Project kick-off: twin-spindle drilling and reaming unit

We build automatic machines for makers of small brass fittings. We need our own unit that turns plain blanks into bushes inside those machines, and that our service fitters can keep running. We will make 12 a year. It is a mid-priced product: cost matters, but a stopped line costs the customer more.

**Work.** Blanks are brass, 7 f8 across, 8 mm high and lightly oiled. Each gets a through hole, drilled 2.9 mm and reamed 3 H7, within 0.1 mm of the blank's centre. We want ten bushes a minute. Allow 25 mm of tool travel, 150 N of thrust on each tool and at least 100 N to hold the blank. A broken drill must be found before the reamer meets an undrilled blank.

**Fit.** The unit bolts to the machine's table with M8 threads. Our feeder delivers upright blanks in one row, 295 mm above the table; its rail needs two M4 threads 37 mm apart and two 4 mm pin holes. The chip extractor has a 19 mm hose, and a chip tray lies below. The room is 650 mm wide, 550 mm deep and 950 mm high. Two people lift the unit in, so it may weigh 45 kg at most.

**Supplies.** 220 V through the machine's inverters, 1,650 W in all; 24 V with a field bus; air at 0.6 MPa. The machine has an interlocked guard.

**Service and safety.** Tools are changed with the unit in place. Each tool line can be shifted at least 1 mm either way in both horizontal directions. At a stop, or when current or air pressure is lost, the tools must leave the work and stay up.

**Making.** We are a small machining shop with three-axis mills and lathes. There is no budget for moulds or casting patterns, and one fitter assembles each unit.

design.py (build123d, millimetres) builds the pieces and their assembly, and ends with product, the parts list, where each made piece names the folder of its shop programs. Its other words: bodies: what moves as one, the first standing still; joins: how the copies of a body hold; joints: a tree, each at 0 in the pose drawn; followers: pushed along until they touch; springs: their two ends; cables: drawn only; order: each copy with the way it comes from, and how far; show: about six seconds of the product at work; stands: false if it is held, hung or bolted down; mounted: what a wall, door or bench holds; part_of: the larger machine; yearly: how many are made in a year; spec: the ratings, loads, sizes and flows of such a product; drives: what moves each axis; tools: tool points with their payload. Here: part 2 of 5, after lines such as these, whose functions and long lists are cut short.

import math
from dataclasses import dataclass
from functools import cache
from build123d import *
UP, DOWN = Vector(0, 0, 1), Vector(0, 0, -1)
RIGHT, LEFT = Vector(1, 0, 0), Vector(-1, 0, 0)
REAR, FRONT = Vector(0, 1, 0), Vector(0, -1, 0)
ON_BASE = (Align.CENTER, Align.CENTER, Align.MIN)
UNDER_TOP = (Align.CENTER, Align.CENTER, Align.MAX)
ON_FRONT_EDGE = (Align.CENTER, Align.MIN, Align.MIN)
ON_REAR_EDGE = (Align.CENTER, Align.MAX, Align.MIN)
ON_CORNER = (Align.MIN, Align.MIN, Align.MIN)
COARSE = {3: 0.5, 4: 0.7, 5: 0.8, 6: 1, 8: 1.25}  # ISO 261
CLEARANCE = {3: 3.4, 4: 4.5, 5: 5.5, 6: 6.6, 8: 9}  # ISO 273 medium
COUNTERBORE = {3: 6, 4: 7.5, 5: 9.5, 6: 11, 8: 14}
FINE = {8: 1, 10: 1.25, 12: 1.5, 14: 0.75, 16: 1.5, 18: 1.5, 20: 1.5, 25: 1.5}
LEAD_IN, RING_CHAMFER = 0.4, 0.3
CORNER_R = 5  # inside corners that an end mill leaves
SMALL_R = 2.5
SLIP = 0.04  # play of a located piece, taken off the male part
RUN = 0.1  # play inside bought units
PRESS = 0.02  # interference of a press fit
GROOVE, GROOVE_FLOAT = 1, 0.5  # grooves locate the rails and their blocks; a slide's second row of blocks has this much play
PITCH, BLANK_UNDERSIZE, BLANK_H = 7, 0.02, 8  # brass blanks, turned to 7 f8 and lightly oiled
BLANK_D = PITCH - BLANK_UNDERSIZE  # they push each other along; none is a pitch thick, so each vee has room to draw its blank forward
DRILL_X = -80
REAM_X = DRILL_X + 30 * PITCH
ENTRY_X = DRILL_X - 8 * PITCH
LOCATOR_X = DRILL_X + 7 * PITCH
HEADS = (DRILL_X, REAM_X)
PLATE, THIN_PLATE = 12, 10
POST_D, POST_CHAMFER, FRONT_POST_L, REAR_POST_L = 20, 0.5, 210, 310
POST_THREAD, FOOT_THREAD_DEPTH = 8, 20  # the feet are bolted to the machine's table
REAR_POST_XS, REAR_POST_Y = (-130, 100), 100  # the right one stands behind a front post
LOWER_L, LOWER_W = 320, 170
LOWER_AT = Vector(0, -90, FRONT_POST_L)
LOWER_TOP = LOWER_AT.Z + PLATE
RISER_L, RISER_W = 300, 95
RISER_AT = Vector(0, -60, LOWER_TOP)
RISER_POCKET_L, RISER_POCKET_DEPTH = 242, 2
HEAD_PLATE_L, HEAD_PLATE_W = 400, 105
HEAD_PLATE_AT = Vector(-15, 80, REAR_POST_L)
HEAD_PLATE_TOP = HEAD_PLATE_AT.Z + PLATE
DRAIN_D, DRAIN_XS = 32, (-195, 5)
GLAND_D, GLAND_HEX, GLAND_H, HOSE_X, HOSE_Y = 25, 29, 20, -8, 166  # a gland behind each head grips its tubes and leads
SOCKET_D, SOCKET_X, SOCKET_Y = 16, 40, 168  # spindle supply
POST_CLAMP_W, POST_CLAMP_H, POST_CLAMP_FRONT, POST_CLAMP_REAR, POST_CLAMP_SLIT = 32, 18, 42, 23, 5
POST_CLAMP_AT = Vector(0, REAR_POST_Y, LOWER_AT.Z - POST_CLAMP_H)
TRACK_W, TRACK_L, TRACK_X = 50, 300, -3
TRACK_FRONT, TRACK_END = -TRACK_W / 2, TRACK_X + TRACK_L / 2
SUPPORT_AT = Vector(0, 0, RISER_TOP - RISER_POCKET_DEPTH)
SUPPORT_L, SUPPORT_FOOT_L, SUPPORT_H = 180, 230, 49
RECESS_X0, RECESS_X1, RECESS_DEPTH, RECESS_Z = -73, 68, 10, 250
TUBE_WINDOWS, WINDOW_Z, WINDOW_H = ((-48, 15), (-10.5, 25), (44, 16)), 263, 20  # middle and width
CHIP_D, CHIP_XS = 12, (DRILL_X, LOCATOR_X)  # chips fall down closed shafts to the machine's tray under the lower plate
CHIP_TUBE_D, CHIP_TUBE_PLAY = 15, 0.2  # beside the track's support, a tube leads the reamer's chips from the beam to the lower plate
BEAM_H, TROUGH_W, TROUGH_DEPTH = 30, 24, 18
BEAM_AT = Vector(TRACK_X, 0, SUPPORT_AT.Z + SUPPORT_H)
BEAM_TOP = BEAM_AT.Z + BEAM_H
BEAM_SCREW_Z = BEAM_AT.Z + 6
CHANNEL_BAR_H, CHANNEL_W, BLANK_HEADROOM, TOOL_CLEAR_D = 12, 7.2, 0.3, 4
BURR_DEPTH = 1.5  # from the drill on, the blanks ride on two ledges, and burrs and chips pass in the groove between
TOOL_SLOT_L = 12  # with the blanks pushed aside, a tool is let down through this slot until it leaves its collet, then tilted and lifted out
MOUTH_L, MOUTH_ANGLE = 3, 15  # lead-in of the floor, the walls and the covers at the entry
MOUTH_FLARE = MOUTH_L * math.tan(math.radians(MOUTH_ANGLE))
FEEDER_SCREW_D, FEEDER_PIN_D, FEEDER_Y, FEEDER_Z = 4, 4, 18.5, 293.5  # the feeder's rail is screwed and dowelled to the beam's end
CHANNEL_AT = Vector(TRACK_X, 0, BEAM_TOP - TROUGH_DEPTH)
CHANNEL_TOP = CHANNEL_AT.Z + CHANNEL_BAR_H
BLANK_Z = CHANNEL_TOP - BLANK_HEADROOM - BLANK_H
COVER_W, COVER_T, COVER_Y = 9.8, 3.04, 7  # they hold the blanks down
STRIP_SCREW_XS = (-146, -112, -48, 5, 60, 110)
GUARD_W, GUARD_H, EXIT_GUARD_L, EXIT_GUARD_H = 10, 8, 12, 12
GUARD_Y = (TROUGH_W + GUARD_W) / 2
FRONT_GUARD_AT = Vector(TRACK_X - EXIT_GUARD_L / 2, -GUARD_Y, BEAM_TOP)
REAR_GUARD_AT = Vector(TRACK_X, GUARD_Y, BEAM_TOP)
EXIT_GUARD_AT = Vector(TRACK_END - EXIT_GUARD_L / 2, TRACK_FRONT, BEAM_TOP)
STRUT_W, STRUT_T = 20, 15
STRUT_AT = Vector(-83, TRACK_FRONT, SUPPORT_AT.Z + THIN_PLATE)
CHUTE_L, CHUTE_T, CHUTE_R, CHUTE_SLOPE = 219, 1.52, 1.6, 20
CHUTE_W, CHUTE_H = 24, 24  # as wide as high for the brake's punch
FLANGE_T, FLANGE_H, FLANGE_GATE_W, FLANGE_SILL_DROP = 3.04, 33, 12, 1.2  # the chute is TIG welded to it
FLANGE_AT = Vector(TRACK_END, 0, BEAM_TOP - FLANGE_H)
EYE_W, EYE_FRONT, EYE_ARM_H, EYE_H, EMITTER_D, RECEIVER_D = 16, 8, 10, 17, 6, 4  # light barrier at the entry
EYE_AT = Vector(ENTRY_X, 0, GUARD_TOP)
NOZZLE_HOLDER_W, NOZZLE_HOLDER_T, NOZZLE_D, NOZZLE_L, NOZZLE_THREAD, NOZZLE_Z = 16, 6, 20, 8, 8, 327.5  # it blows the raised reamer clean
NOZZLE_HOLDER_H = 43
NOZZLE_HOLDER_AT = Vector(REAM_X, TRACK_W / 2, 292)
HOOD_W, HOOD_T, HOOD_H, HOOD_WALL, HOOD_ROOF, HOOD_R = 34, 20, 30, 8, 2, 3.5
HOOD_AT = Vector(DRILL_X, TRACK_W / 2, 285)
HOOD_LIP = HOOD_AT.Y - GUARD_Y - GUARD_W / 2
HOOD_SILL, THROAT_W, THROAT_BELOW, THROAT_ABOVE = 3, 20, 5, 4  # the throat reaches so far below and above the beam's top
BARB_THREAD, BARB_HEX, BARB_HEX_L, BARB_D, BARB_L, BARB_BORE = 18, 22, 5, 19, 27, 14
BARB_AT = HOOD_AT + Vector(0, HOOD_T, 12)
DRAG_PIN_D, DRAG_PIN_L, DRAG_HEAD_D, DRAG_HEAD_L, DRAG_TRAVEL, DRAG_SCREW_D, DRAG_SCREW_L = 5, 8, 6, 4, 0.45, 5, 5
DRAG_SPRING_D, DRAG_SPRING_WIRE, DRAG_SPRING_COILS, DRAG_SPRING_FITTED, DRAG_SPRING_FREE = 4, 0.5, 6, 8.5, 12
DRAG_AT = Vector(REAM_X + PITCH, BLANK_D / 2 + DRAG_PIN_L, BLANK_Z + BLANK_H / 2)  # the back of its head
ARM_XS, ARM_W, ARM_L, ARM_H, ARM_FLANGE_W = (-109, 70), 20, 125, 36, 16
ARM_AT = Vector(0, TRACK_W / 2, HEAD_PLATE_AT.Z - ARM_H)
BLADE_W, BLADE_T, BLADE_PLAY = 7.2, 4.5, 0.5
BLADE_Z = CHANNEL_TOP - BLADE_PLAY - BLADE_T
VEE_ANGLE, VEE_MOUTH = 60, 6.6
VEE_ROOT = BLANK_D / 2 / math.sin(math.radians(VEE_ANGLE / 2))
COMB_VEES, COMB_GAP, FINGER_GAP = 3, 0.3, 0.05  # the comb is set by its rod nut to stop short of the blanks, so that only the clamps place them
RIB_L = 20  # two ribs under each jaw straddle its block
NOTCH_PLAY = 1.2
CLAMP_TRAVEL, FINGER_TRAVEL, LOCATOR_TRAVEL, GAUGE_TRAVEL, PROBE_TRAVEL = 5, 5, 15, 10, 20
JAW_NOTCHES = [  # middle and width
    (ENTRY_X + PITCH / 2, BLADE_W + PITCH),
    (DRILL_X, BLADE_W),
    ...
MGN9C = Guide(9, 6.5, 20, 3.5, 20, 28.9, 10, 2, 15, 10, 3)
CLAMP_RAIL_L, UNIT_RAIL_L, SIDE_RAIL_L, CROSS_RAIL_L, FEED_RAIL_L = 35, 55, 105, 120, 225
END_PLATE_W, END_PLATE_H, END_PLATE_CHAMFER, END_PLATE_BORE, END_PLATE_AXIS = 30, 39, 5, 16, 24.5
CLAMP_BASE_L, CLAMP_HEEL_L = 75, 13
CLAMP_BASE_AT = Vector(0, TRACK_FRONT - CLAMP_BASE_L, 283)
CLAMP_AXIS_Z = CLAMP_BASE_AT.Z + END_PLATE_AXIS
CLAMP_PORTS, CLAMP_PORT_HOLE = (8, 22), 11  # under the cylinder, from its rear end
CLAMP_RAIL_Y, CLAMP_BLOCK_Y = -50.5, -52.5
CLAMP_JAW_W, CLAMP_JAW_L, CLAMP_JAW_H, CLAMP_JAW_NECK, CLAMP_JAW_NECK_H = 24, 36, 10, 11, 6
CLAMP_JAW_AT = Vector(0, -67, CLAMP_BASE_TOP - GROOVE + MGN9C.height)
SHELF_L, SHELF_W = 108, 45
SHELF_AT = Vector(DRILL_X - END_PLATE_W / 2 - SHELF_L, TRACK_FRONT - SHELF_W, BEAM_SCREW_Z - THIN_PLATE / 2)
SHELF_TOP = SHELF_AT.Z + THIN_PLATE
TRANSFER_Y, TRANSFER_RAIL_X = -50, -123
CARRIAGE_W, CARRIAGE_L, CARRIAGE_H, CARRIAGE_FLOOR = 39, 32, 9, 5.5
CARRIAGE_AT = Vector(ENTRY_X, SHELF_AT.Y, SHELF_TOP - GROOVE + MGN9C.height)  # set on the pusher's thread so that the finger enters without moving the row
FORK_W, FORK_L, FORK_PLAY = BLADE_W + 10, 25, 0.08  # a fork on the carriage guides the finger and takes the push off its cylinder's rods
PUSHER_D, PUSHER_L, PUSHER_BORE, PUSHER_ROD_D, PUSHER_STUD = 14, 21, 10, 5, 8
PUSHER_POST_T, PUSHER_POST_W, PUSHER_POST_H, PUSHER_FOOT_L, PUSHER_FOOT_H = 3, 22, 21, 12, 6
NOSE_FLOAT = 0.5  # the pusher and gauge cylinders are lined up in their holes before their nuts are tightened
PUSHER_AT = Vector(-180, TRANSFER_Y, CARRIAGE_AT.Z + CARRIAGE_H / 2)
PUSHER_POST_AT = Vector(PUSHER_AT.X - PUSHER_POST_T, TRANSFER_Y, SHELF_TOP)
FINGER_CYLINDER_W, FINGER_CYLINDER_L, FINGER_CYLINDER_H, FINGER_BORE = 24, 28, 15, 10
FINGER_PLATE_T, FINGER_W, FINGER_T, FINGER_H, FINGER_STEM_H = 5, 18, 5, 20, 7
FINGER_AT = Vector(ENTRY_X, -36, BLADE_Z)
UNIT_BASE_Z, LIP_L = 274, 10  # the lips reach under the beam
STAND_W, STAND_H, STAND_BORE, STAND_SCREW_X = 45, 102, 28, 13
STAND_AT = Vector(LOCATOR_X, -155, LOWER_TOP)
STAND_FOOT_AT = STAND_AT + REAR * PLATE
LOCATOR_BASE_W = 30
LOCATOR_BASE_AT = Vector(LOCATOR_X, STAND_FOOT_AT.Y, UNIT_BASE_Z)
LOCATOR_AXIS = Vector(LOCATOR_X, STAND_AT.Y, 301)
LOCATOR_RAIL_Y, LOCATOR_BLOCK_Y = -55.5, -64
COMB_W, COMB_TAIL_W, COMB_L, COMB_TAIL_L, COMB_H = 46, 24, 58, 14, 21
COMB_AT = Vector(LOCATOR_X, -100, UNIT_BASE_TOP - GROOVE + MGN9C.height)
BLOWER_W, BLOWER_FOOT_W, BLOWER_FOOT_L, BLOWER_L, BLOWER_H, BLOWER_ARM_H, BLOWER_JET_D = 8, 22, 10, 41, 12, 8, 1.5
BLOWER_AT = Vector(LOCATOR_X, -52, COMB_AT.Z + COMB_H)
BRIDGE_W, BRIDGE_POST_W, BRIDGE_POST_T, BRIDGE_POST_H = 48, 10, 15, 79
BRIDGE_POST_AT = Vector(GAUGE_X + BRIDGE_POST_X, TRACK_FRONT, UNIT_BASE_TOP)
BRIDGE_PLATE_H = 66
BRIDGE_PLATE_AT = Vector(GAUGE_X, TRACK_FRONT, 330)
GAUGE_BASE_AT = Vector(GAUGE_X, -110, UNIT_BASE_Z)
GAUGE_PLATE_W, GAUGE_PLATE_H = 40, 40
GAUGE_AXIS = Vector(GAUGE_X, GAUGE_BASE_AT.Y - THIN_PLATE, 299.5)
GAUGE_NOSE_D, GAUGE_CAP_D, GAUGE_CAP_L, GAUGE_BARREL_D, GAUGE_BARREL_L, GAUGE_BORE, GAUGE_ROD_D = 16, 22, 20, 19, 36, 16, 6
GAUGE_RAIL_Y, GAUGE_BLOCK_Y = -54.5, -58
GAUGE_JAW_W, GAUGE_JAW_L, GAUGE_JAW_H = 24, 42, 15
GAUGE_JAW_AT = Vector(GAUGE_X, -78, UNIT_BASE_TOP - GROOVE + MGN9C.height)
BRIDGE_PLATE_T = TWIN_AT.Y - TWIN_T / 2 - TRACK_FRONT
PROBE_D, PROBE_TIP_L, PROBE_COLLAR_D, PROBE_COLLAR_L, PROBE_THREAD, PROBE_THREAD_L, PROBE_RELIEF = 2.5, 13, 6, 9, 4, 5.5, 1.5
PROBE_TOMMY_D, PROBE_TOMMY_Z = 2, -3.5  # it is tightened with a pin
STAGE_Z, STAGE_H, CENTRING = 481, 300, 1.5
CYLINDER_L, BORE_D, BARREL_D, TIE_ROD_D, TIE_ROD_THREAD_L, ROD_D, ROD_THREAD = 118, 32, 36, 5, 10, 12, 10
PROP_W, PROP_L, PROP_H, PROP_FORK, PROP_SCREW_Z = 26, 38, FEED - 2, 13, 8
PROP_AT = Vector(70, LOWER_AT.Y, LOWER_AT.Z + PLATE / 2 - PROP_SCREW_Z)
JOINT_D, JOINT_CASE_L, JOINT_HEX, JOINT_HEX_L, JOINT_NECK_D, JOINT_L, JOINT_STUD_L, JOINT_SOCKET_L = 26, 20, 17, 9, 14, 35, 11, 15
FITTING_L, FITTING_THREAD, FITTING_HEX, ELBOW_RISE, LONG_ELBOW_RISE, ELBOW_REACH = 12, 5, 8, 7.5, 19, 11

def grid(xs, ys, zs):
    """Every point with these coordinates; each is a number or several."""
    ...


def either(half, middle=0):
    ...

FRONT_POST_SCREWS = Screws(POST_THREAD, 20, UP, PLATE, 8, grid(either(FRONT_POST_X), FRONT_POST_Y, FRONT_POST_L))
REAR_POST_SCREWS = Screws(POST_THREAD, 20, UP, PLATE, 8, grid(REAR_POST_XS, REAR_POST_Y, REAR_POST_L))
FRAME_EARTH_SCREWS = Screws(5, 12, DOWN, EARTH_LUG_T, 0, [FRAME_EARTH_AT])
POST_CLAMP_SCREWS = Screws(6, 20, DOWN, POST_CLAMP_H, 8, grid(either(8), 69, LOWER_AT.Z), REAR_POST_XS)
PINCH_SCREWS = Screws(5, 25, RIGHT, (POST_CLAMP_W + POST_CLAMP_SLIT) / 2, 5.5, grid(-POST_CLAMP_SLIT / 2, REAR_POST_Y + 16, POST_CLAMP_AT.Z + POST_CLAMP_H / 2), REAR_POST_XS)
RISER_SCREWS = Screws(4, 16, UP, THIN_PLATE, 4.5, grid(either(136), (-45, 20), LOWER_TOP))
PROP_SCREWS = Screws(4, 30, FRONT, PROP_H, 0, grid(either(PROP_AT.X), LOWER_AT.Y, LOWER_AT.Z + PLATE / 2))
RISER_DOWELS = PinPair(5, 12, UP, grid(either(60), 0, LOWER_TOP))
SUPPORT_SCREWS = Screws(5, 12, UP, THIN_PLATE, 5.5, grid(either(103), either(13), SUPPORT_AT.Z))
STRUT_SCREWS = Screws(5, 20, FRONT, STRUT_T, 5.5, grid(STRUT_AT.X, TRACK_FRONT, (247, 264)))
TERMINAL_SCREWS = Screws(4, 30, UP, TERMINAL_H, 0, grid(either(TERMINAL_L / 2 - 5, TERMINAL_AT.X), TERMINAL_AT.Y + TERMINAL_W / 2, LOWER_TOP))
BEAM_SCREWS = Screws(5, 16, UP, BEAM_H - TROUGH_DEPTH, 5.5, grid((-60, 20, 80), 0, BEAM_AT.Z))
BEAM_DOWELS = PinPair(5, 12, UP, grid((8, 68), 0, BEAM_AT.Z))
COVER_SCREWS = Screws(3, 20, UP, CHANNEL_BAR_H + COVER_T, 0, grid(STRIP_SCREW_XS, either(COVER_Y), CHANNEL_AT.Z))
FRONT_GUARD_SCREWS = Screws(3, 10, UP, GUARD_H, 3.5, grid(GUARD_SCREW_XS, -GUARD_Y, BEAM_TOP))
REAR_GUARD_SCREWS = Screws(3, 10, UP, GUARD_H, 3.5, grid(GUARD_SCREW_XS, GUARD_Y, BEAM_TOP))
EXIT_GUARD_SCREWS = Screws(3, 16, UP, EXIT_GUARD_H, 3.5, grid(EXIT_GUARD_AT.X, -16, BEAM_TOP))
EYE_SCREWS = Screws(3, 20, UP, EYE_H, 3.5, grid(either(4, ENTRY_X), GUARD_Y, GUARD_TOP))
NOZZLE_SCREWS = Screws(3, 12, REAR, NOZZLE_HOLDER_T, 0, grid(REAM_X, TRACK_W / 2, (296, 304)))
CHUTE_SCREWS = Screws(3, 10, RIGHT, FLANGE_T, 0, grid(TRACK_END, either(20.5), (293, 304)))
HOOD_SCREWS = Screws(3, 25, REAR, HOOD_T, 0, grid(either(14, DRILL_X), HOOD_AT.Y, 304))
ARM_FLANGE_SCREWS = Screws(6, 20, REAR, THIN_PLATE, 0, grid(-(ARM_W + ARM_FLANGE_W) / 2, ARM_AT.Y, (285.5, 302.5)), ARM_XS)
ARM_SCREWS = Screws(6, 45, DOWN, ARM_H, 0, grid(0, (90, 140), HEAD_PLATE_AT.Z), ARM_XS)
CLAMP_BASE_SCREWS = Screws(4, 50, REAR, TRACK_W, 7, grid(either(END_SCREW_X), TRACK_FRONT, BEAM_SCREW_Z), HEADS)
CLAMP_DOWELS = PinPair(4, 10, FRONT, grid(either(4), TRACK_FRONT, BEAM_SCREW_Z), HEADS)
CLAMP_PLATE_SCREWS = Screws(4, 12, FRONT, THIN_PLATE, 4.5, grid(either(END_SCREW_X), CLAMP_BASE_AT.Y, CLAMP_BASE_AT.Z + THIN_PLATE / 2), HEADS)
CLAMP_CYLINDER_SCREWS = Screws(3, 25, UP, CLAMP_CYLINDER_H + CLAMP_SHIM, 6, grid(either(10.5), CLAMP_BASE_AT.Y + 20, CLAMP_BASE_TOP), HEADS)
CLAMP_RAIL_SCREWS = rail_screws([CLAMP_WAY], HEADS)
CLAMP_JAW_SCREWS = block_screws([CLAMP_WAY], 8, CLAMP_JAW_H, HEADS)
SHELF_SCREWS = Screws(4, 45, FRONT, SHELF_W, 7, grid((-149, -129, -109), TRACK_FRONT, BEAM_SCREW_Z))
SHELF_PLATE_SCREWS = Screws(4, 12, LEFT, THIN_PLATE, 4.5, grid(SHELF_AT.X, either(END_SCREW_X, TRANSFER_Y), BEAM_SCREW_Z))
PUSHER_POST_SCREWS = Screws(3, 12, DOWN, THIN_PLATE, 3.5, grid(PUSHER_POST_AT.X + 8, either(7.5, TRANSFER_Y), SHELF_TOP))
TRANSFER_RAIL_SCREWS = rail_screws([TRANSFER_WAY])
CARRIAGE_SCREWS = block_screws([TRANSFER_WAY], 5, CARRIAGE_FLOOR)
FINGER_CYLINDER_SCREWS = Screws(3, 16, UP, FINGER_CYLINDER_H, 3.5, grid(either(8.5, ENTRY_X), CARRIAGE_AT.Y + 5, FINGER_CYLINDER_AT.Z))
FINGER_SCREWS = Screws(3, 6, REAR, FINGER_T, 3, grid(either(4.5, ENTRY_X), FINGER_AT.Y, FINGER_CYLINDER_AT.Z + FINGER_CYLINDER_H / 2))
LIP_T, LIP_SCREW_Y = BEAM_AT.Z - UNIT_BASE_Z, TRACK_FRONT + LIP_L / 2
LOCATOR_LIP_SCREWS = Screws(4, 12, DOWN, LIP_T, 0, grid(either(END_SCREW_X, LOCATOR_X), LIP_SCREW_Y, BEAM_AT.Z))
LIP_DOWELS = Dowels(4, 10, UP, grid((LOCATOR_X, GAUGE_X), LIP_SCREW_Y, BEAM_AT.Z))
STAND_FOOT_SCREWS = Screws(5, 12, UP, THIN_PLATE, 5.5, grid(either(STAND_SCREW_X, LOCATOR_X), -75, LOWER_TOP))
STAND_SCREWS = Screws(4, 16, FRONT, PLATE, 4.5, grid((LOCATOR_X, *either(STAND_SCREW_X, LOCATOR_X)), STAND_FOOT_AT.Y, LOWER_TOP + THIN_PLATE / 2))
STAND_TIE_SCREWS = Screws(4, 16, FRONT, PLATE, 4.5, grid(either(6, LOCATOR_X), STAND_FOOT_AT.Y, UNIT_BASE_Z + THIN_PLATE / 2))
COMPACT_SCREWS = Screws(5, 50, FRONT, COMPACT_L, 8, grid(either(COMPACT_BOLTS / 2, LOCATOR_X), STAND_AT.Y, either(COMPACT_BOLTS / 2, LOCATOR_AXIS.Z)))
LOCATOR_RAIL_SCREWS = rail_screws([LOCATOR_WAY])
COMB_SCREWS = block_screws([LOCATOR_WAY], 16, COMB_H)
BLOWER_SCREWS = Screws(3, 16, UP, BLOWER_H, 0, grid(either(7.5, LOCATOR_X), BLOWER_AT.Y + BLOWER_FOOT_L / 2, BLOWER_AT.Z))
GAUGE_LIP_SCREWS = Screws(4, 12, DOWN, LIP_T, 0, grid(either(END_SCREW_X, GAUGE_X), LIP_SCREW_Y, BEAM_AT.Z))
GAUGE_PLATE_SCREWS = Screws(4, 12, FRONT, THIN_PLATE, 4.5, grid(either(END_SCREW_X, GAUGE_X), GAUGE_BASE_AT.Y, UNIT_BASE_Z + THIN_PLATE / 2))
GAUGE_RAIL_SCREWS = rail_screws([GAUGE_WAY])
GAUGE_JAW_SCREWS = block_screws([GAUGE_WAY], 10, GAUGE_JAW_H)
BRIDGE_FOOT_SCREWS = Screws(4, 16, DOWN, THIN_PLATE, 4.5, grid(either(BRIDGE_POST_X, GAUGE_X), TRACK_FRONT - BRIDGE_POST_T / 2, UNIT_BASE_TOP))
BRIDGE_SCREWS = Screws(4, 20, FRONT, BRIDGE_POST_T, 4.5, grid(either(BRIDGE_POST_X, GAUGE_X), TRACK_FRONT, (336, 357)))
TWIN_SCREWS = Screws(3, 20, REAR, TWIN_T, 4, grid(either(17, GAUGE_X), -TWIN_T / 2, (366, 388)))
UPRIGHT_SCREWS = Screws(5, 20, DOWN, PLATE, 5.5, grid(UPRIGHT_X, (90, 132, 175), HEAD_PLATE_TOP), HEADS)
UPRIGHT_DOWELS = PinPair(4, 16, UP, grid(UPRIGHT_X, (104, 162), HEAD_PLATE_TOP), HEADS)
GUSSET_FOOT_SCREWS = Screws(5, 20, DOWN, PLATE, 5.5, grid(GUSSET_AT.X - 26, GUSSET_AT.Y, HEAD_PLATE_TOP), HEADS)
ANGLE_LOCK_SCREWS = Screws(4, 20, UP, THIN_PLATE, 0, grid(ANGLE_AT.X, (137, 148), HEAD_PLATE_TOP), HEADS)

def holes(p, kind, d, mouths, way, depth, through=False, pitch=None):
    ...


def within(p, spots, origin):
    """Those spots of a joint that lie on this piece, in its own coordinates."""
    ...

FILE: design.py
def clearance_holes(p, screws, origin, through=None):
    """The holes of the clamped piece, counterbored where the heads are sunk."""
    through = through or screws.through
    mouths = [s + screws.way * through for s in within(p, screws.spots, origin)]
    holes(p, "drill", CLEARANCE[screws.d], mouths, screws.way, through, through=True)
    if screws.sink:
        holes(p, "flat", COUNTERBORE[screws.d], mouths, screws.way, screws.sink)


def tapped_holes(p, screws, origin, through=None):
    """The holes that the screws go into: blind, or through a wall of that thickness."""
    depth = through or math.ceil(2 * (screws.engaged + 1.5 * COARSE[screws.d])) / 2
    holes(p, "tap", screws.d, within(p, screws.spots, origin), screws.way, depth, through=bool(through))


def dowel_holes(p, dowels, origin, way, through=None, tight=False):
    """The piece that keeps the pins is reamed under size."""
    holes(p, "ream", dowels.d - PRESS * tight, within(p, dowels.spots, origin), way, through or dowels.length / 2 + 1, through=bool(through))


def half_section(points):
    """The sketch of a turned piece, from (radius, z) corners."""
    with BuildSketch(Plane.XZ, mode=Mode.PRIVATE) as sketch:
        with BuildLine():
            Polyline(*points, close=True)
        make_face()
    return sketch.sketch


def outline(plane, points, rounded=(), radius=CORNER_R):
    """A sketch from its corners; those whose numbers are in rounded get the radius."""
    with BuildSketch(plane, mode=Mode.PRIVATE) as sketch:
        with BuildLine():
            Polyline(*points, close=True)
        make_face()
        if rounded:
            fillet([sketch.vertices().sort_by_distance((*points[i], 0))[0] for i in rounded], radius)
    return sketch.sketch


def mirrored(half):
    """The corners of a symmetric outline, from those of its right half."""
    return half + [(-x, y) for x, y in reversed(half) if x]


def blade_sketch(z, root, tip_shift, vees=1):
    """A jaw's blade from y = root to its vees, which stand tip_shift short of the blanks' centres."""
    half, bottom = (BLADE_W + (vees - 1) * PITCH) / 2, -VEE_ROOT - tip_shift
    tip = bottom + VEE_MOUTH / 2 / math.tan(math.radians(VEE_ANGLE / 2))
    points = [(half, tip)]
    for i in range(vees):
        x = ((vees - 1) / 2 - i) * PITCH
        points += [(x + VEE_MOUTH / 2, tip), (x, bottom), (x - VEE_MOUTH / 2, tip)]
    points += [(-half, tip), (-half, root), (half, root)]
    return outline(Plane.XY.offset(z), points, [i for i, pt in enumerate(points) if pt[1] == bottom], SMALL_R)


def shoulder_sketch(z, neck_w, y, length):
    """The root of a blade: it leaves the jaw's face at y with a radius on each side."""
    half = [(neck_w / 2 + SMALL_R + 0.5, y - 1), (neck_w / 2 + SMALL_R + 0.5, y), (neck_w / 2, y), (neck_w / 2, y + length)]
    return outline(Plane.XY.offset(z), mirrored(half), (2, 5), SMALL_R)


def rail_groove(length):
    """The groove of a 9 mm rail along the top of a unit's base."""
    with Locations((0, 0, THIN_PLATE)):
        Box(MGN9C.rail_w + SLIP, length, GROOVE, align=(Align.CENTER, Align.MIN, Align.MAX), mode=Mode.SUBTRACT)


def block_ribs(width, y):
    """The ribs under a jaw, on each side of its block."""
    with Locations((0, y, 0)):
        Box(width, RIB_L, GROOVE, align=UNDER_TOP)
        Box(MGN9C.block_w + SLIP, RIB_L, GROOVE, align=UNDER_TOP, mode=Mode.SUBTRACT)


def block_grooves(ways, origin):
    """The grooves in a slide for its two rows of blocks; the first sets it square to its travel."""
    for way, play in zip(ways, (SLIP, GROOVE_FLOAT)):
        with Locations(Pos(-origin) * way.place() * Pos(0, 0, way.guide.height)):
            Box(STAGE_H, way.guide.block_w + play, GROOVE, align=UNDER_TOP, mode=Mode.SUBTRACT)


def chip_shafts(p, origin, top, depth, xs=CHIP_XS):
    holes(p, "drill", CHIP_D, [s - origin for s in grid(xs, 0, top)], UP, depth, through=True)


# ---- Frame
def make_post(length):
    r = POST_D / 2
    with BuildPart() as p:
        revolve(half_section([(0, 0), (r - POST_CHAMFER, 0), (r, POST_CHAMFER), (r, length - POST_CHAMFER), (r - POST_CHAMFER, length), (0, length)]), Axis.Z)
        holes(p, "tap", POST_THREAD, [(0, 0, length)], UP, FOOT_THREAD_DEPTH)
        holes(p, "tap", POST_THREAD, [(0, 0, 0)], DOWN, FOOT_THREAD_DEPTH)
    return p.part


def make_front_post():
    return make_post(FRONT_POST_L)


def make_rear_post():
    return make_post(REAR_POST_L)


def make_lower_plate():
    with BuildPart() as p:
        Box(LOWER_L, LOWER_W, PLATE, align=ON_FRONT_EDGE)
        clearance_holes(p, FRONT_POST_SCREWS, LOWER_AT)
        for screws in (RISER_SCREWS, STAND_FOOT_SCREWS, TERMINAL_SCREWS):
            tapped_holes(p, screws, LOWER_AT, PLATE)
        for x in REAR_POST_XS:
            tapped_holes(p, POST_CLAMP_SCREWS, LOWER_AT - RIGHT * x, PLATE)
        dowel_holes(p, RISER_DOWELS, LOWER_AT, UP, PLATE, tight=True)
        tapped_holes(p, PROP_SCREWS, LOWER_AT)
        chip_shafts(p, LOWER_AT, LOWER_TOP, PLATE, (*CHIP_XS, REAM_X))
    return p.part


def make_post_clamp():
    with BuildPart() as p:
        with Locations((0, -POST_CLAMP_FRONT, 0)):
            Box(POST_CLAMP_W, POST_CLAMP_FRONT + POST_CLAMP_REAR, POST_CLAMP_H, align=ON_FRONT_EDGE)
        with BuildSketch():
            with Locations((0, POST_CLAMP_REAR)):
                SlotCenterToCenter(2 * POST_CLAMP_REAR - POST_D + POST_CLAMP_SLIT, POST_CLAMP_SLIT, rotation=90)
        extrude(amount=POST_CLAMP_H, mode=Mode.SUBTRACT)
        holes(p, "bore", POST_D, [(0, 0, POST_CLAMP_H)], UP, POST_CLAMP_H, through=True)
        clearance_holes(p, POST_CLAMP_SCREWS, POST_CLAMP_AT)
        clearance_holes(p, PINCH_SCREWS, POST_CLAMP_AT + LEFT * POST_CLAMP_SLIT, PINCH_SCREWS.through - POST_CLAMP_SLIT)
        tapped_holes(p, PINCH_SCREWS, POST_CLAMP_AT, (POST_CLAMP_W - POST_CLAMP_SLIT) / 2)
    return p.part


def make_riser_plate():
    with BuildPart() as p:
        Box(RISER_L, RISER_W, THIN_PLATE, align=ON_FRONT_EDGE)
        with BuildSketch(Plane.XY.offset(THIN_PLATE)):
            with Locations((0, -RISER_AT.Y)):
                RectangleRounded(RISER_POCKET_L, TRACK_W + SLIP, CORNER_R)
        extrude(amount=-RISER_POCKET_DEPTH, mode=Mode.SUBTRACT)
        clearance_holes(p, RISER_SCREWS, RISER_AT)
        tapped_holes(p, SUPPORT_SCREWS, RISER_AT, THIN_PLATE - RISER_POCKET_DEPTH)
        dowel_holes(p, RISER_DOWELS, RISER_AT, DOWN, THIN_PLATE - RISER_POCKET_DEPTH)
        chip_shafts(p, RISER_AT, SUPPORT_AT.Z, THIN_PLATE - RISER_POCKET_DEPTH)
        holes(p, "ream", CHIP_TUBE_D - PRESS, [Vector(REAM_X, 0, LOWER_TOP) - RISER_AT], DOWN, THIN_PLATE, through=True)
    return p.part


def make_chip_tube():
    return make_ring(CHIP_TUBE_D, CHIP_D, BEAM_AT.Z - LOWER_TOP - CHIP_TUBE_PLAY)


def make_head_prop():
    """As it is kept, with its fork upward; in use it lies flat on the cylinder's upper boss."""
    with BuildPart() as p:
        Box(PROP_W, PROP_H, PROP_L, align=ON_REAR_EDGE)
        with BuildSketch(Plane.XZ):
            with Locations((0, PROP_L)):
                SlotCenterToCenter(2 * PROP_FORK, ROD_D + 0.5, rotation=90)
        extrude(amount=PROP_H, mode=Mode.SUBTRACT)
        clearance_holes(p, PROP_SCREWS, PROP_AT)
    return p.part


def make_head_plate():
    with BuildPart() as p:
        Box(HEAD_PLATE_L, HEAD_PLATE_W, PLATE, align=ON_FRONT_EDGE)
        with BuildSketch():
            with Locations(*[s - HEAD_PLATE_AT for s in grid(DRAIN_XS, REAR_POST_Y, HEAD_PLATE_AT.Z)]):
                Circle(DRAIN_D / 2)
        extrude(amount=PLATE, mode=Mode.SUBTRACT)
        clearance_holes(p, REAR_POST_SCREWS, HEAD_PLATE_AT)
        tapped_holes(p, FRAME_EARTH_SCREWS, HEAD_PLATE_AT, PLATE)
        for x in ARM_XS:
            tapped_holes(p, ARM_SCREWS, HEAD_PLATE_AT - RIGHT * x, PLATE)
        for x in HEADS:
            origin = HEAD_PLATE_AT - RIGHT * x
            clearance_holes(p, UPRIGHT_SCREWS, origin)
            clearance_holes(p, GUSSET_FOOT_SCREWS, origin)
            tapped_holes(p, ANGLE_LOCK_SCREWS, origin, PLATE)
            dowel_holes(p, UPRIGHT_DOWELS, origin, UP, PLATE, tight=True)
            holes(p, "tap", SOCKET_D, [Vector(SOCKET_X, SOCKET_Y, HEAD_PLATE_TOP) - origin], UP, PLATE, True, FINE[SOCKET_D])
            holes(p, "tap", GLAND_D, [Vector(HOSE_X, HOSE_Y, HEAD_PLATE_TOP) - origin], UP, PLATE, True, FINE[GLAND_D])
    return p.part


def make_tie_arm():
    with BuildPart() as p:
        Box(ARM_W, ARM_L, ARM_H, align=ON_FRONT_EDGE)
        with Locations((-ARM_W / 2 - ARM_FLANGE_W, 0, 0)):
            Box(ARM_FLANGE_W, THIN_PLATE, ARM_H, align=ON_CORNER)
        holes(p, "drill", CLEARANCE[ARM_FLANGE_SCREWS.d], within(p, ARM_FLANGE_SCREWS.spots, ARM_AT), FRONT, THIN_PLATE, through=True)
        clearance_holes(p, ARM_SCREWS, ARM_AT)
    return p.part


# ---- Track
def make_track_support():
    half = [(SUPPORT_FOOT_L / 2, 0), (SUPPORT_FOOT_L / 2, THIN_PLATE), (SUPPORT_L / 2, THIN_PLATE), (SUPPORT_L / 2, SUPPORT_H)]
    floor = RECESS_Z - SUPPORT_AT.Z
    with BuildPart() as p:
        extrude(outline(Plane.XZ, mirrored(half)), amount=TRACK_W / 2, both=True)
        recess = [(RECESS_X0, floor), (RECESS_X1, floor), (RECESS_X1, SUPPORT_H), (RECESS_X0, SUPPORT_H)]
        extrude(outline(Plane.XZ.offset(TRACK_W / 2), recess, (0, 1), SMALL_R), amount=RECESS_DEPTH, dir=REAR, mode=Mode.SUBTRACT)
        with BuildSketch(Plane.XZ):
            for x, width in TUBE_WINDOWS:
                with Locations((x, WINDOW_Z - SUPPORT_AT.Z)):
                    RectangleRounded(width, WINDOW_H, 7)
        extrude(amount=TRACK_W / 2, both=True, mode=Mode.SUBTRACT)
        clearance_holes(p, SUPPORT_SCREWS, SUPPORT_AT)
        tapped_holes(p, BEAM_SCREWS, SUPPORT_AT)
        tapped_holes(p, STRUT_SCREWS, SUPPORT_AT)
        dowel_holes(p, BEAM_DOWELS, SUPPORT_AT, UP, tight=True)
        chip_shafts(p, SUPPORT_AT, BEAM_AT.Z, SUPPORT_H)
    return p.part


def jaw_notches(origin, top, width, play, notches=JAW_NOTCHES):
    """Windows in the front wall for the jaws' blades."""
    for x, blade in notches:
        with Locations(Vector(x, 0, top) - origin):
            Box(blade + 2 * play, width / 2, top - BLADE_Z + BLADE_PLAY, align=(Align.CENTER, Align.MAX, Align.MAX), mode=Mode.SUBTRACT)


def chip_throat(origin):
    """The way from the drill to the hood, between the beam's rear cheek and its guard."""
    with Locations(Vector(DRILL_X, 0, BEAM_TOP - THROAT_BELOW) - origin):
        Box(THROAT_W, TRACK_W / 2, THROAT_BELOW + THROAT_ABOVE, align=ON_FRONT_EDGE, mode=Mode.SUBTRACT)


def make_track_beam():
    floor = BEAM_H - TROUGH_DEPTH
    with BuildPart() as p:
        Box(TRACK_L, TRACK_W, BEAM_H, align=ON_BASE)
        with Locations((0, 0, floor)):
            Box(TRACK_L, TROUGH_W, TROUGH_DEPTH, align=ON_BASE, mode=Mode.SUBTRACT)
        jaw_notches(BEAM_AT, BEAM_TOP, TRACK_W, NOTCH_PLAY, [(ENTRY_X + PITCH / 2, FORK_W + PITCH), *JAW_NOTCHES[1:]])
        chip_throat(BEAM_AT)
        clearance_holes(p, BEAM_SCREWS, BEAM_AT)
        dowel_holes(p, BEAM_DOWELS, BEAM_AT, DOWN, floor)
        dowel_holes(p, LIP_DOWELS, BEAM_AT, DOWN, tight=True)
        for screws in (FRONT_GUARD_SCREWS, REAR_GUARD_SCREWS, EXIT_GUARD_SCREWS, SHELF_SCREWS, LOCATOR_LIP_SCREWS, GAUGE_LIP_SCREWS, NOZZLE_SCREWS, CHUTE_SCREWS, HOOD_SCREWS):
            tapped_holes(p, screws, BEAM_AT)
        holes(p, "tap", COVER_SCREWS.d, [s + DOWN * floor for s in within(p, COVER_SCREWS.spots, BEAM_AT)], DOWN, floor, through=True)
        for x in HEADS:
            clearance_holes(p, CLAMP_BASE_SCREWS, BEAM_AT - RIGHT * x)
            dowel_holes(p, CLAMP_DOWELS, BEAM_AT - RIGHT * x, FRONT, tight=True)
        for x in ARM_XS:
            tapped_holes(p, ARM_FLANGE_SCREWS, BEAM_AT - RIGHT * x)
        chip_shafts(p, BEAM_AT, CHANNEL_AT.Z, floor, (*CHIP_XS, REAM_X))
        holes(p, "tap", RECEIVER_D, [(ENTRY_X - TRACK_X, 0, 0)], DOWN, floor, through=True)
        holes(p, "tap", DRAG_SCREW_D, [Vector(DRAG_AT.X, TRACK_W / 2, DRAG_AT.Z) - BEAM_AT], REAR, (TRACK_W - TROUGH_W) / 2, through=True)
        holes(p, "tap", FEEDER_SCREW_D, grid(-TRACK_L / 2, either(FEEDER_Y), FEEDER_Z - BEAM_AT.Z), LEFT, 2 * FEEDER_SCREW_D)
        holes(p, "ream", FEEDER_PIN_D, grid(-TRACK_L / 2, (0, FEEDER_Y), BEAM_SCREW_Z - BEAM_AT.Z), LEFT, 1.5 * FEEDER_PIN_D)
    return p.part


def make_channel_bar():
    floor, entry, side = BLANK_Z - CHANNEL_AT.Z, -TRACK_L / 2, (TROUGH_W - SLIP) / 2
    front_wall, rear_wall = (
        [(entry, s * side), (entry + MOUTH_L, s * side), (entry + MOUTH_L, y + s * MOUTH_FLARE), (entry + 2 * MOUTH_L, y), (TRACK_L / 2, y)]
        for s, y in ((-1, BLANK_D / 2 - CHANNEL_W), (1, BLANK_D / 2)))
    drag = Vector(DRAG_AT.X, side, DRAG_AT.Z) - CHANNEL_AT
    with BuildPart() as p:
        Box(TRACK_L, 2 * side, CHANNEL_BAR_H, align=ON_BASE)
        extrude(outline(Plane.XY.offset(floor), front_wall + rear_wall[::-1]), amount=CHANNEL_BAR_H, dir=UP, mode=Mode.SUBTRACT)
        jaw_notches(CHANNEL_AT, CHANNEL_TOP, TROUGH_W, NOTCH_PLAY / 4)
        with BuildSketch(Plane.XY.offset(floor)):
            with Locations((DRILL_X - TRACK_X + (TRACK_L - TOOL_SLOT_L) / 2, 0)):
                SlotOverall(TRACK_L, TOOL_CLEAR_D)
        extrude(amount=-BURR_DEPTH, mode=Mode.SUBTRACT)
        with BuildSketch():
            with Locations(*[(x - TRACK_X, 0) for x in HEADS]):
                SlotOverall(TOOL_SLOT_L, TOOL_CLEAR_D)
        extrude(amount=floor, mode=Mode.SUBTRACT)
        clearance_holes(p, COVER_SCREWS, CHANNEL_AT, CHANNEL_BAR_H)
        holes(p, "drill", TOOL_CLEAR_D, [(LOCATOR_X - TRACK_X, 0, 0)], DOWN, floor, through=True)
        holes(p, "drill", CLEARANCE[RECEIVER_D], [(ENTRY_X - TRACK_X, 0, 0)], DOWN, floor, through=True)
        holes(p, "ream", DRAG_PIN_D, [drag], REAR, side - BLANK_D / 2, through=True)
        holes(p, "flat", DRAG_HEAD_D, [drag], REAR, side - DRAG_AT.Y + DRAG_HEAD_L + DRAG_TRAVEL)
        extrude(outline(Plane.XZ, [(entry, floor - MOUTH_FLARE), (entry + MOUTH_L, floor), (entry, floor)]), amount=side, both=True, mode=Mode.SUBTRACT)
    return p.part


def cover_sketch():
    with BuildSketch(mode=Mode.PRIVATE) as sketch:
        RectangleRounded(TRACK_L, COVER_W, 1)
        with Locations(*[(x - TRACK_X, 0) for x in STRIP_SCREW_XS]):
            Circle(CLEARANCE[COVER_SCREWS.d] / 2, mode=Mode.SUBTRACT)
    return sketch.sketch


def make_cover_strip():
    entry = -TRACK_L / 2
    with BuildPart() as p:
        extrude(cover_sketch(), amount=COVER_T)
        extrude(outline(Plane.XZ, [(entry, 0), (entry + MOUTH_L, 0), (entry, MOUTH_FLARE)]), amount=COVER_W / 2, both=True, mode=Mode.SUBTRACT)
    return p.part


def drag_pin_profile():
    """From the back of its head to its flat face."""
    head, tip, edge = (DRAG_HEAD_D - RUN) / 2, (DRAG_PIN_D - SLIP) / 2, RING_CHAMFER
    return [(head - edge, 0), (head, edge), (head, DRAG_HEAD_L), (tip, DRAG_HEAD_L), (tip, DRAG_PIN_L - edge), (tip - edge, DRAG_PIN_L)]


def make_drag_pin():
    with BuildPart() as p:
        revolve(half_section([(0, 0), *drag_pin_profile(), (0, DRAG_PIN_L)]), Axis.Z)
    return p.part


def coil_room(d, wire, length):
    with BuildPart() as p:
        Cylinder(d / 2, length, align=ON_BASE)
        Cylinder(d / 2 - wire, length, align=ON_BASE, mode=Mode.SUBTRACT)
    return p.part


def make_drag_spring():
    return coil_room(DRAG_SPRING_D, DRAG_SPRING_WIRE, DRAG_SPRING_FITTED)

def make_chip_hood():
    """Its lip lies over the beam's edge and closes the way to the rear guard."""
    top = BEAM_TOP - HOOD_AT.Z
    with BuildPart() as p:
        Box(HOOD_W, HOOD_T, HOOD_H, align=ON_FRONT_EDGE)
        with Locations((0, 0, top)):
            Box(HOOD_W, HOOD_LIP, HOOD_H - top, align=ON_REAR_EDGE)
        with BuildSketch(Plane.XZ.offset(HOOD_LIP)):
            with Locations((0, HOOD_SILL)):
                RectangleRounded(THROAT_W, HOOD_H - HOOD_SILL - HOOD_ROOF, HOOD_R, align=(Align.CENTER, Align.MIN))
        extrude(amount=-(HOOD_LIP + HOOD_T - HOOD_WALL), mode=Mode.SUBTRACT)
        clearance_holes(p, HOOD_SCREWS, HOOD_AT)
        holes(p, "tap", BARB_THREAD, [BARB_AT - HOOD_AT], REAR, HOOD_WALL, True, FINE[BARB_THREAD])
    return p.part


def make_front_guard():
    with BuildPart() as p:
        Box(TRACK_L - EXIT_GUARD_L, GUARD_W, GUARD_H, align=ON_BASE)
        clearance_holes(p, FRONT_GUARD_SCREWS, FRONT_GUARD_AT)
    return p.part


def make_rear_guard():
    with BuildPart() as p:
        Box(TRACK_L, GUARD_W, GUARD_H, align=ON_BASE)
        chip_throat(REAR_GUARD_AT)
        clearance_holes(p, REAR_GUARD_SCREWS, REAR_GUARD_AT)
        tapped_holes(p, EYE_SCREWS, REAR_GUARD_AT, GUARD_H)
    return p.part


def make_exit_guard():
    with BuildPart() as p:
        Box(EXIT_GUARD_L, (TRACK_W - TROUGH_W) / 2, EXIT_GUARD_H, align=ON_FRONT_EDGE)
        clearance_holes(p, EXIT_GUARD_SCREWS, EXIT_GUARD_AT)
    return p.part


def make_strut():
    with BuildPart() as p:
        Box(STRUT_W, STRUT_T, BEAM_AT.Z - STRUT_AT.Z, align=ON_REAR_EDGE)
        clearance_holes(p, STRUT_SCREWS, STRUT_AT)
    return p.part


def make_eye_bracket():
    with BuildPart() as p:
        with Locations((0, -EYE_FRONT, 0)):
            Box(EYE_W, EYE_FRONT + GUARD_Y + GUARD_W / 2, EYE_H, align=ON_FRONT_EDGE)
            Box(EYE_W, EYE_FRONT + TROUGH_W / 2, EYE_H - EYE_ARM_H, align=ON_FRONT_EDGE, mode=Mode.SUBTRACT)
        clearance_holes(p, EYE_SCREWS, EYE_AT)
        holes(p, "tap", EMITTER_D, [(0, 0, EYE_H)], UP, EYE_ARM_H, through=True)
    return p.part


def make_nozzle_holder():
    with BuildPart() as p:
        Box(NOZZLE_HOLDER_W, NOZZLE_HOLDER_T, NOZZLE_HOLDER_H, align=ON_FRONT_EDGE)
        clearance_holes(p, NOZZLE_SCREWS, NOZZLE_HOLDER_AT)
        holes(p, "tap", NOZZLE_THREAD, [(0, 0, NOZZLE_Z - NOZZLE_HOLDER_AT.Z)], FRONT, NOZZLE_HOLDER_T, True, FINE[NOZZLE_THREAD])
    return p.part


def make_chute():
    """Lies level, with its floor's underside on z = 0; the walls' ends lean back by the slope."""
    bend, lean = CHUTE_R + CHUTE_T, math.tan(math.radians(CHUTE_SLOPE))
    with BuildPart() as p:
        with BuildSketch(Plane.YZ):
            RectangleRounded(CHUTE_W, 2 * CHUTE_H, bend, align=(Align.CENTER, Align.MIN))
            with Locations((0, CHUTE_T)):
                RectangleRounded(CHUTE_W - 2 * CHUTE_T, 2 * CHUTE_H, CHUTE_R, align=(Align.CENTER, Align.MIN), mode=Mode.SUBTRACT)
            Rectangle(CHUTE_W, CHUTE_H, align=(Align.CENTER, Align.MIN), mode=Mode.INTERSECT)
        extrude(amount=CHUTE_L)
        wall_end = [(0, bend), (0, CHUTE_H), (-lean * CHUTE_H, CHUTE_H), (-lean * bend, bend)]
        for y in either((CHUTE_W - CHUTE_T) / 2):
            extrude(outline(Plane.XZ.offset(y), wall_end), amount=CHUTE_T / 2, both=True)
    return p.part


def make_chute_flange():
    """Lies flat, with its lower edge on y = 0; the bushes leave through the gate in its upper edge."""
    sill = BLANK_Z - FLANGE_SILL_DROP - FLANGE_AT.Z
    half = [(TRACK_W / 2, 0), (TRACK_W / 2, FLANGE_H), (FLANGE_GATE_W / 2, FLANGE_H), (FLANGE_GATE_W / 2, sill)]
    with BuildPart() as p:
        with BuildSketch():
            add(outline(Plane.XY, mirrored(half), range(2 * len(half)), 2))
            with Locations(*[(s.Y, s.Z - FLANGE_AT.Z) for s in CHUTE_SCREWS.spots]):
                Circle(CLEARANCE[CHUTE_SCREWS.d] / 2, mode=Mode.SUBTRACT)
        extrude(amount=FLANGE_T, dir=UP)
    return p.part


# ---- Clamp and transfer units
def make_clamp_base():
    with BuildPart() as p:
        Box(END_PLATE_W, CLAMP_BASE_L, THIN_PLATE, align=ON_FRONT_EDGE)
        with Locations((0, CLAMP_BASE_L, 0)):
            Box(END_PLATE_W, CLAMP_HEEL_L, CLAMP_BASE_AT.Z - BEAM_AT.Z, align=(Align.CENTER, Align.MAX, Align.MAX))
        rail_groove(CLAMP_BASE_L)
        tapped_holes(p, CLAMP_BASE_SCREWS, CLAMP_BASE_AT)
        dowel_holes(p, CLAMP_DOWELS, CLAMP_BASE_AT, REAR)
        tapped_holes(p, CLAMP_PLATE_SCREWS, CLAMP_BASE_AT)
        tapped_holes(p, CLAMP_RAIL_SCREWS, CLAMP_BASE_AT, THIN_PLATE - GROOVE)
        tapped_holes(p, CLAMP_CYLINDER_SCREWS, CLAMP_BASE_AT, THIN_PLATE)
        holes(p, "drill", CLAMP_PORT_HOLE, grid(0, CLAMP_PORTS, THIN_PLATE), UP, THIN_PLATE, through=True)
    return p.part


def chamfered_plate(width, height):
    """An end plate, standing in front of y = 0."""
    half = [(width / 2, 0), (width / 2, height - END_PLATE_CHAMFER), (width / 2 - END_PLATE_CHAMFER, height)]
    extrude(outline(Plane.XZ, mirrored(half)), amount=THIN_PLATE, dir=FRONT)


def make_end_plate():
    with BuildPart() as p:
        chamfered_plate(END_PLATE_W, END_PLATE_H)
        clearance_holes(p, CLAMP_PLATE_SCREWS, CLAMP_BASE_AT)
        holes(p, "ream", END_PLATE_BORE, [(0, 0, END_PLATE_AXIS)], REAR, THIN_PLATE, through=True)
    return p.part


def make_clamp_jaw():
    drop = CLAMP_JAW_AT.Z - BLADE_Z
    root = CLAMP_RAIL_Y + CLAMP_RAIL_L / 2 + BLADE_PLAY - CLAMP_JAW_AT.Y
    with BuildPart() as p:
        Box(CLAMP_JAW_W, CLAMP_JAW_L, CLAMP_JAW_H, align=ON_FRONT_EDGE)
        extrude(blade_sketch(-drop, root, CLAMP_TRAVEL + CLAMP_JAW_AT.Y), amount=BLADE_T, dir=UP)
        with Locations((0, root, -drop)):
            Box(BLADE_W, CLAMP_JAW_L + CLAMP_JAW_NECK - root, drop + CLAMP_JAW_NECK_H, align=ON_FRONT_EDGE)
        extrude(shoulder_sketch(0, BLADE_W, CLAMP_JAW_L, CLAMP_JAW_NECK), amount=CLAMP_JAW_NECK_H, dir=UP)
        block_ribs(CLAMP_JAW_W, CLAMP_BLOCK_Y - CLAMP_JAW_AT.Y)
        clearance_holes(p, CLAMP_JAW_SCREWS, CLAMP_JAW_AT)
        holes(p, "tap", 5, [(0, 0, CLAMP_AXIS_Z - CLAMP_JAW_AT.Z)], FRONT, 8.5)
    return p.part


def make_shelf():
    with BuildPart() as p:
        Box(SHELF_L, SHELF_W, THIN_PLATE, align=ON_CORNER)
        with Locations((0, TRANSFER_Y - SHELF_AT.Y, THIN_PLATE)):
            Box(SHELF_L, MGN9C.rail_w + SLIP, GROOVE, align=(Align.MIN, Align.CENTER, Align.MAX), mode=Mode.SUBTRACT)
        clearance_holes(p, SHELF_SCREWS, SHELF_AT)
        clearance_holes(p, PUSHER_POST_SCREWS, SHELF_AT)
        tapped_holes(p, SHELF_PLATE_SCREWS, SHELF_AT)
        tapped_holes(p, TRANSFER_RAIL_SCREWS, SHELF_AT, THIN_PLATE - GROOVE)
    return p.part


def make_pusher_post():
    with BuildPart() as p:
        for length, height in ((PUSHER_POST_T, PUSHER_POST_H), (PUSHER_FOOT_L, PUSHER_FOOT_H)):
            Box(length, PUSHER_POST_W, height, align=(Align.MIN, Align.CENTER, Align.MIN))
        tapped_holes(p, PUSHER_POST_SCREWS, PUSHER_POST_AT, PUSHER_FOOT_H)
        holes(p, "drill", PUSHER_STUD + NOSE_FLOAT, [(0, 0, PUSHER_AT.Z - SHELF_TOP)], LEFT, PUSHER_POST_T, through=True)
    return p.part


def make_carriage():
    end, slot, root = CARRIAGE_L + FORK_L, (BLADE_W + FORK_PLAY) / 2, FINGER_AT.Y - SMALL_R - CARRIAGE_AT.Y
    half = [(CARRIAGE_W / 2, 0), (CARRIAGE_W / 2, CARRIAGE_L), (FORK_W / 2, CARRIAGE_L), (FORK_W / 2, end), (slot, end), (slot, root)]
    with BuildPart() as p:
        extrude(outline(Plane.XY, mirrored(half), (2, 5, 6, 9), SMALL_R), amount=CARRIAGE_H, dir=UP)
        with Locations((0, 0, CARRIAGE_FLOOR)):
            Box(FINGER_CYLINDER_W + 0.2, end, CARRIAGE_H, align=ON_FRONT_EDGE, mode=Mode.SUBTRACT)
        clearance_holes(p, CARRIAGE_SCREWS, CARRIAGE_AT)
        tapped_holes(p, FINGER_CYLINDER_SCREWS, CARRIAGE_AT, CARRIAGE_FLOOR)
        holes(p, "tap", 4, [(-CARRIAGE_W / 2, TRANSFER_Y - CARRIAGE_AT.Y, CARRIAGE_H / 2)], LEFT, 6)
    return p.part


def make_finger():
    with BuildPart() as p:
        Box(BLADE_W, FINGER_T, FINGER_STEM_H, align=ON_FRONT_EDGE)
        with Locations((0, 0, FINGER_STEM_H)):
            Box(FINGER_W, FINGER_T, FINGER_H - FINGER_STEM_H, align=ON_FRONT_EDGE)
        extrude(blade_sketch(0, 0, FINGER_TRAVEL + FINGER_GAP + FINGER_AT.Y), amount=BLADE_T, dir=UP)
        clearance_holes(p, FINGER_SCREWS, FINGER_AT)
    return p.part


# ---- Locator unit
def make_stand():
    with BuildPart() as p:
        Box(STAND_W, PLATE, STAND_H, align=ON_FRONT_EDGE)
        with BuildSketch(Plane.XZ):
            with Locations((0, LOCATOR_AXIS.Z - STAND_AT.Z)):
                Circle(STAND_BORE / 2)
        extrude(amount=-PLATE, mode=Mode.SUBTRACT)
        with BuildSketch(Plane.XZ):
            with Locations((0, THIN_PLATE / 2)):
                SlotCenterToCenter(2 * STAND_SCREW_X, COUNTERBORE[STAND_SCREWS.d])
        extrude(amount=-STAND_SCREWS.sink, mode=Mode.SUBTRACT)
        holes(p, "drill", CLEARANCE[STAND_SCREWS.d], [s - STAND_AT + FRONT * STAND_SCREWS.lift for s in STAND_SCREWS.spots], FRONT, STAND_SCREWS.lift, through=True)
        clearance_holes(p, STAND_TIE_SCREWS, STAND_AT)
        tapped_holes(p, COMPACT_SCREWS, STAND_AT, PLATE)
    return p.part


def make_stand_foot():
    with BuildPart() as p:
        Box(STAND_W, RISER_AT.Y - STAND_FOOT_AT.Y, THIN_PLATE, align=ON_FRONT_EDGE)
        clearance_holes(p, STAND_FOOT_SCREWS, STAND_FOOT_AT)
        tapped_holes(p, STAND_SCREWS, STAND_FOOT_AT)
    return p.part


def lipped_base(p, width, origin):
    """A unit's base, which butts on the beam and reaches under it; a dowel places it along the track."""
    Box(width, TRACK_FRONT - origin.Y, THIN_PLATE, align=ON_FRONT_EDGE)
    Box(width, TRACK_FRONT - origin.Y + LIP_L, LIP_T, align=ON_FRONT_EDGE)
    rail_groove(TRACK_FRONT - origin.Y)
    dowel_holes(p, LIP_DOWELS, origin, UP, LIP_T)


def make_locator_base():
    with BuildPart() as p:
        lipped_base(p, LOCATOR_BASE_W, LOCATOR_BASE_AT)
        clearance_holes(p, LOCATOR_LIP_SCREWS, LOCATOR_BASE_AT)
        tapped_holes(p, STAND_TIE_SCREWS, LOCATOR_BASE_AT)
        tapped_holes(p, LOCATOR_RAIL_SCREWS, LOCATOR_BASE_AT, THIN_PLATE - GROOVE)
    return p.part


def make_comb():
    half = [(COMB_TAIL_W / 2, 0), (COMB_W / 2, COMB_TAIL_L), (COMB_W / 2, COMB_L)]
    with BuildPart() as p:
        extrude(outline(Plane.XY, mirrored(half)), amount=COMB_H, dir=UP)
        extrude(blade_sketch(BLADE_Z - COMB_AT.Z, COMB_L, LOCATOR_TRAVEL + COMB_GAP + COMB_AT.Y, COMB_VEES), amount=BLADE_T, dir=UP)
        extrude(shoulder_sketch(BLADE_Z - COMB_AT.Z, BLADE_W + (COMB_VEES - 1) * PITCH, COMB_L, 2 * SMALL_R), amount=BLADE_T, dir=UP)
        block_ribs(COMB_TAIL_W, LOCATOR_BLOCK_Y - COMB_AT.Y)
        clearance_holes(p, COMB_SCREWS, COMB_AT)
        tapped_holes(p, BLOWER_SCREWS, COMB_AT)
        holes(p, "tap", ROD_THREAD, [(0, 0, LOCATOR_AXIS.Z - COMB_AT.Z)], FRONT, JOINT_STUD_L + 2, pitch=FINE[ROD_THREAD])
    return p.part


def make_blower():
    half = [(BLOWER_FOOT_W / 2, 0), (BLOWER_FOOT_W / 2, BLOWER_FOOT_L), (BLOWER_W / 2, BLOWER_FOOT_L), (BLOWER_W / 2, BLOWER_L)]
    under, jet = BLOWER_H - BLOWER_ARM_H, -LOCATOR_TRAVEL - BLOWER_AT.Y
    with BuildPart() as p:
        extrude(outline(Plane.XY, mirrored(half), (2, 5), SMALL_R), amount=BLOWER_H, dir=UP)
        with Locations((0, BLOWER_FOOT_L + SMALL_R, 0)):
            Box(BLOWER_FOOT_W, BLOWER_L, under, align=ON_FRONT_EDGE, mode=Mode.SUBTRACT)
        clearance_holes(p, BLOWER_SCREWS, BLOWER_AT)
        port = (0, 0, under + BLOWER_ARM_H / 2)
        holes(p, "drill", FITTING_THREAD - COARSE[FITTING_THREAD], [port], FRONT, jet + 1)
        holes(p, "tap", FITTING_THREAD, [port], FRONT, 6)
        holes(p, "drill", BLOWER_JET_D, [(0, jet, under)], DOWN, BLOWER_ARM_H / 2)
    return p.part


# ---- Gauge unit
def make_gauge_base():
    with BuildPart() as p:
        lipped_base(p, BRIDGE_W, GAUGE_BASE_AT)
        clearance_holes(p, GAUGE_LIP_SCREWS, GAUGE_BASE_AT)
        clearance_holes(p, BRIDGE_FOOT_SCREWS, GAUGE_BASE_AT)
        tapped_holes(p, GAUGE_PLATE_SCREWS, GAUGE_BASE_AT)
        tapped_holes(p, GAUGE_RAIL_SCREWS, GAUGE_BASE_AT, THIN_PLATE - GROOVE)
    return p.part


def make_gauge_plate():
    axis = GAUGE_AXIS - GAUGE_BASE_AT
    with BuildPart() as p:
        chamfered_plate(GAUGE_PLATE_W, GAUGE_PLATE_H)
        clearance_holes(p, GAUGE_PLATE_SCREWS, GAUGE_BASE_AT)
        holes(p, "drill", GAUGE_NOSE_D + NOSE_FLOAT, [axis], FRONT, THIN_PLATE, through=True)
    return p.part


def make_gauge_jaw():
    with BuildPart() as p:
        Box(GAUGE_JAW_W, GAUGE_JAW_L, GAUGE_JAW_H, align=ON_FRONT_EDGE)
        extrude(blade_sketch(BLADE_Z - GAUGE_JAW_AT.Z, GAUGE_JAW_L, GAUGE_TRAVEL + GAUGE_JAW_AT.Y), amount=BLADE_T, dir=UP)
        extrude(shoulder_sketch(BLADE_Z - GAUGE_JAW_AT.Z, BLADE_W, GAUGE_JAW_L, 2 * SMALL_R), amount=BLADE_T, dir=UP)
        block_ribs(GAUGE_JAW_W, GAUGE_BLOCK_Y - GAUGE_JAW_AT.Y)
        clearance_holes(p, GAUGE_JAW_SCREWS, GAUGE_JAW_AT)
        holes(p, "tap", GAUGE_ROD_D, [(0, 0, GAUGE_AXIS.Z - GAUGE_JAW_AT.Z)], FRONT, 10)
    return p.part


def make_bridge_post():
    with BuildPart() as p:
        Box(BRIDGE_POST_W, BRIDGE_POST_T, BRIDGE_POST_H, align=ON_REAR_EDGE)
        clearance_holes(p, BRIDGE_SCREWS, BRIDGE_POST_AT)
        tapped_holes(p, BRIDGE_FOOT_SCREWS, BRIDGE_POST_AT)
    return p.part


def make_bridge_plate():
    with BuildPart() as p:
        Box(BRIDGE_W, BRIDGE_PLATE_T, BRIDGE_PLATE_H, align=ON_FRONT_EDGE)
        tapped_holes(p, BRIDGE_SCREWS, BRIDGE_PLATE_AT, BRIDGE_PLATE_T)
        tapped_holes(p, TWIN_SCREWS, BRIDGE_PLATE_AT)
    return p.part


def probe_profile():
    r, collar, stud, tip = PROBE_D / 2, PROBE_COLLAR_D / 2, PROBE_THREAD / 2, -PROBE_COLLAR_L - PROBE_TIP_L
    return [(r - LEAD_IN, tip), (r, tip + LEAD_IN), (r, -PROBE_COLLAR_L), (collar, -PROBE_COLLAR_L + collar - r), (collar, 0), (stud - 0.5, 0), (stud - 0.5, PROBE_RELIEF), (stud, PROBE_RELIEF), (stud, PROBE_THREAD_L - 0.5), (stud - 0.5, PROBE_THREAD_L)]


def make_probe():
    profile = probe_profile()
    with BuildPart() as p:
        revolve(half_section([(0, profile[0][1]), *profile, (0, PROBE_THREAD_L)]), Axis.Z)
        holes(p, "drill", PROBE_TOMMY_D, [(PROBE_COLLAR_D / 2, 0, PROBE_TOMMY_Z)], RIGHT, PROBE_COLLAR_D, through=True)
    return p.part
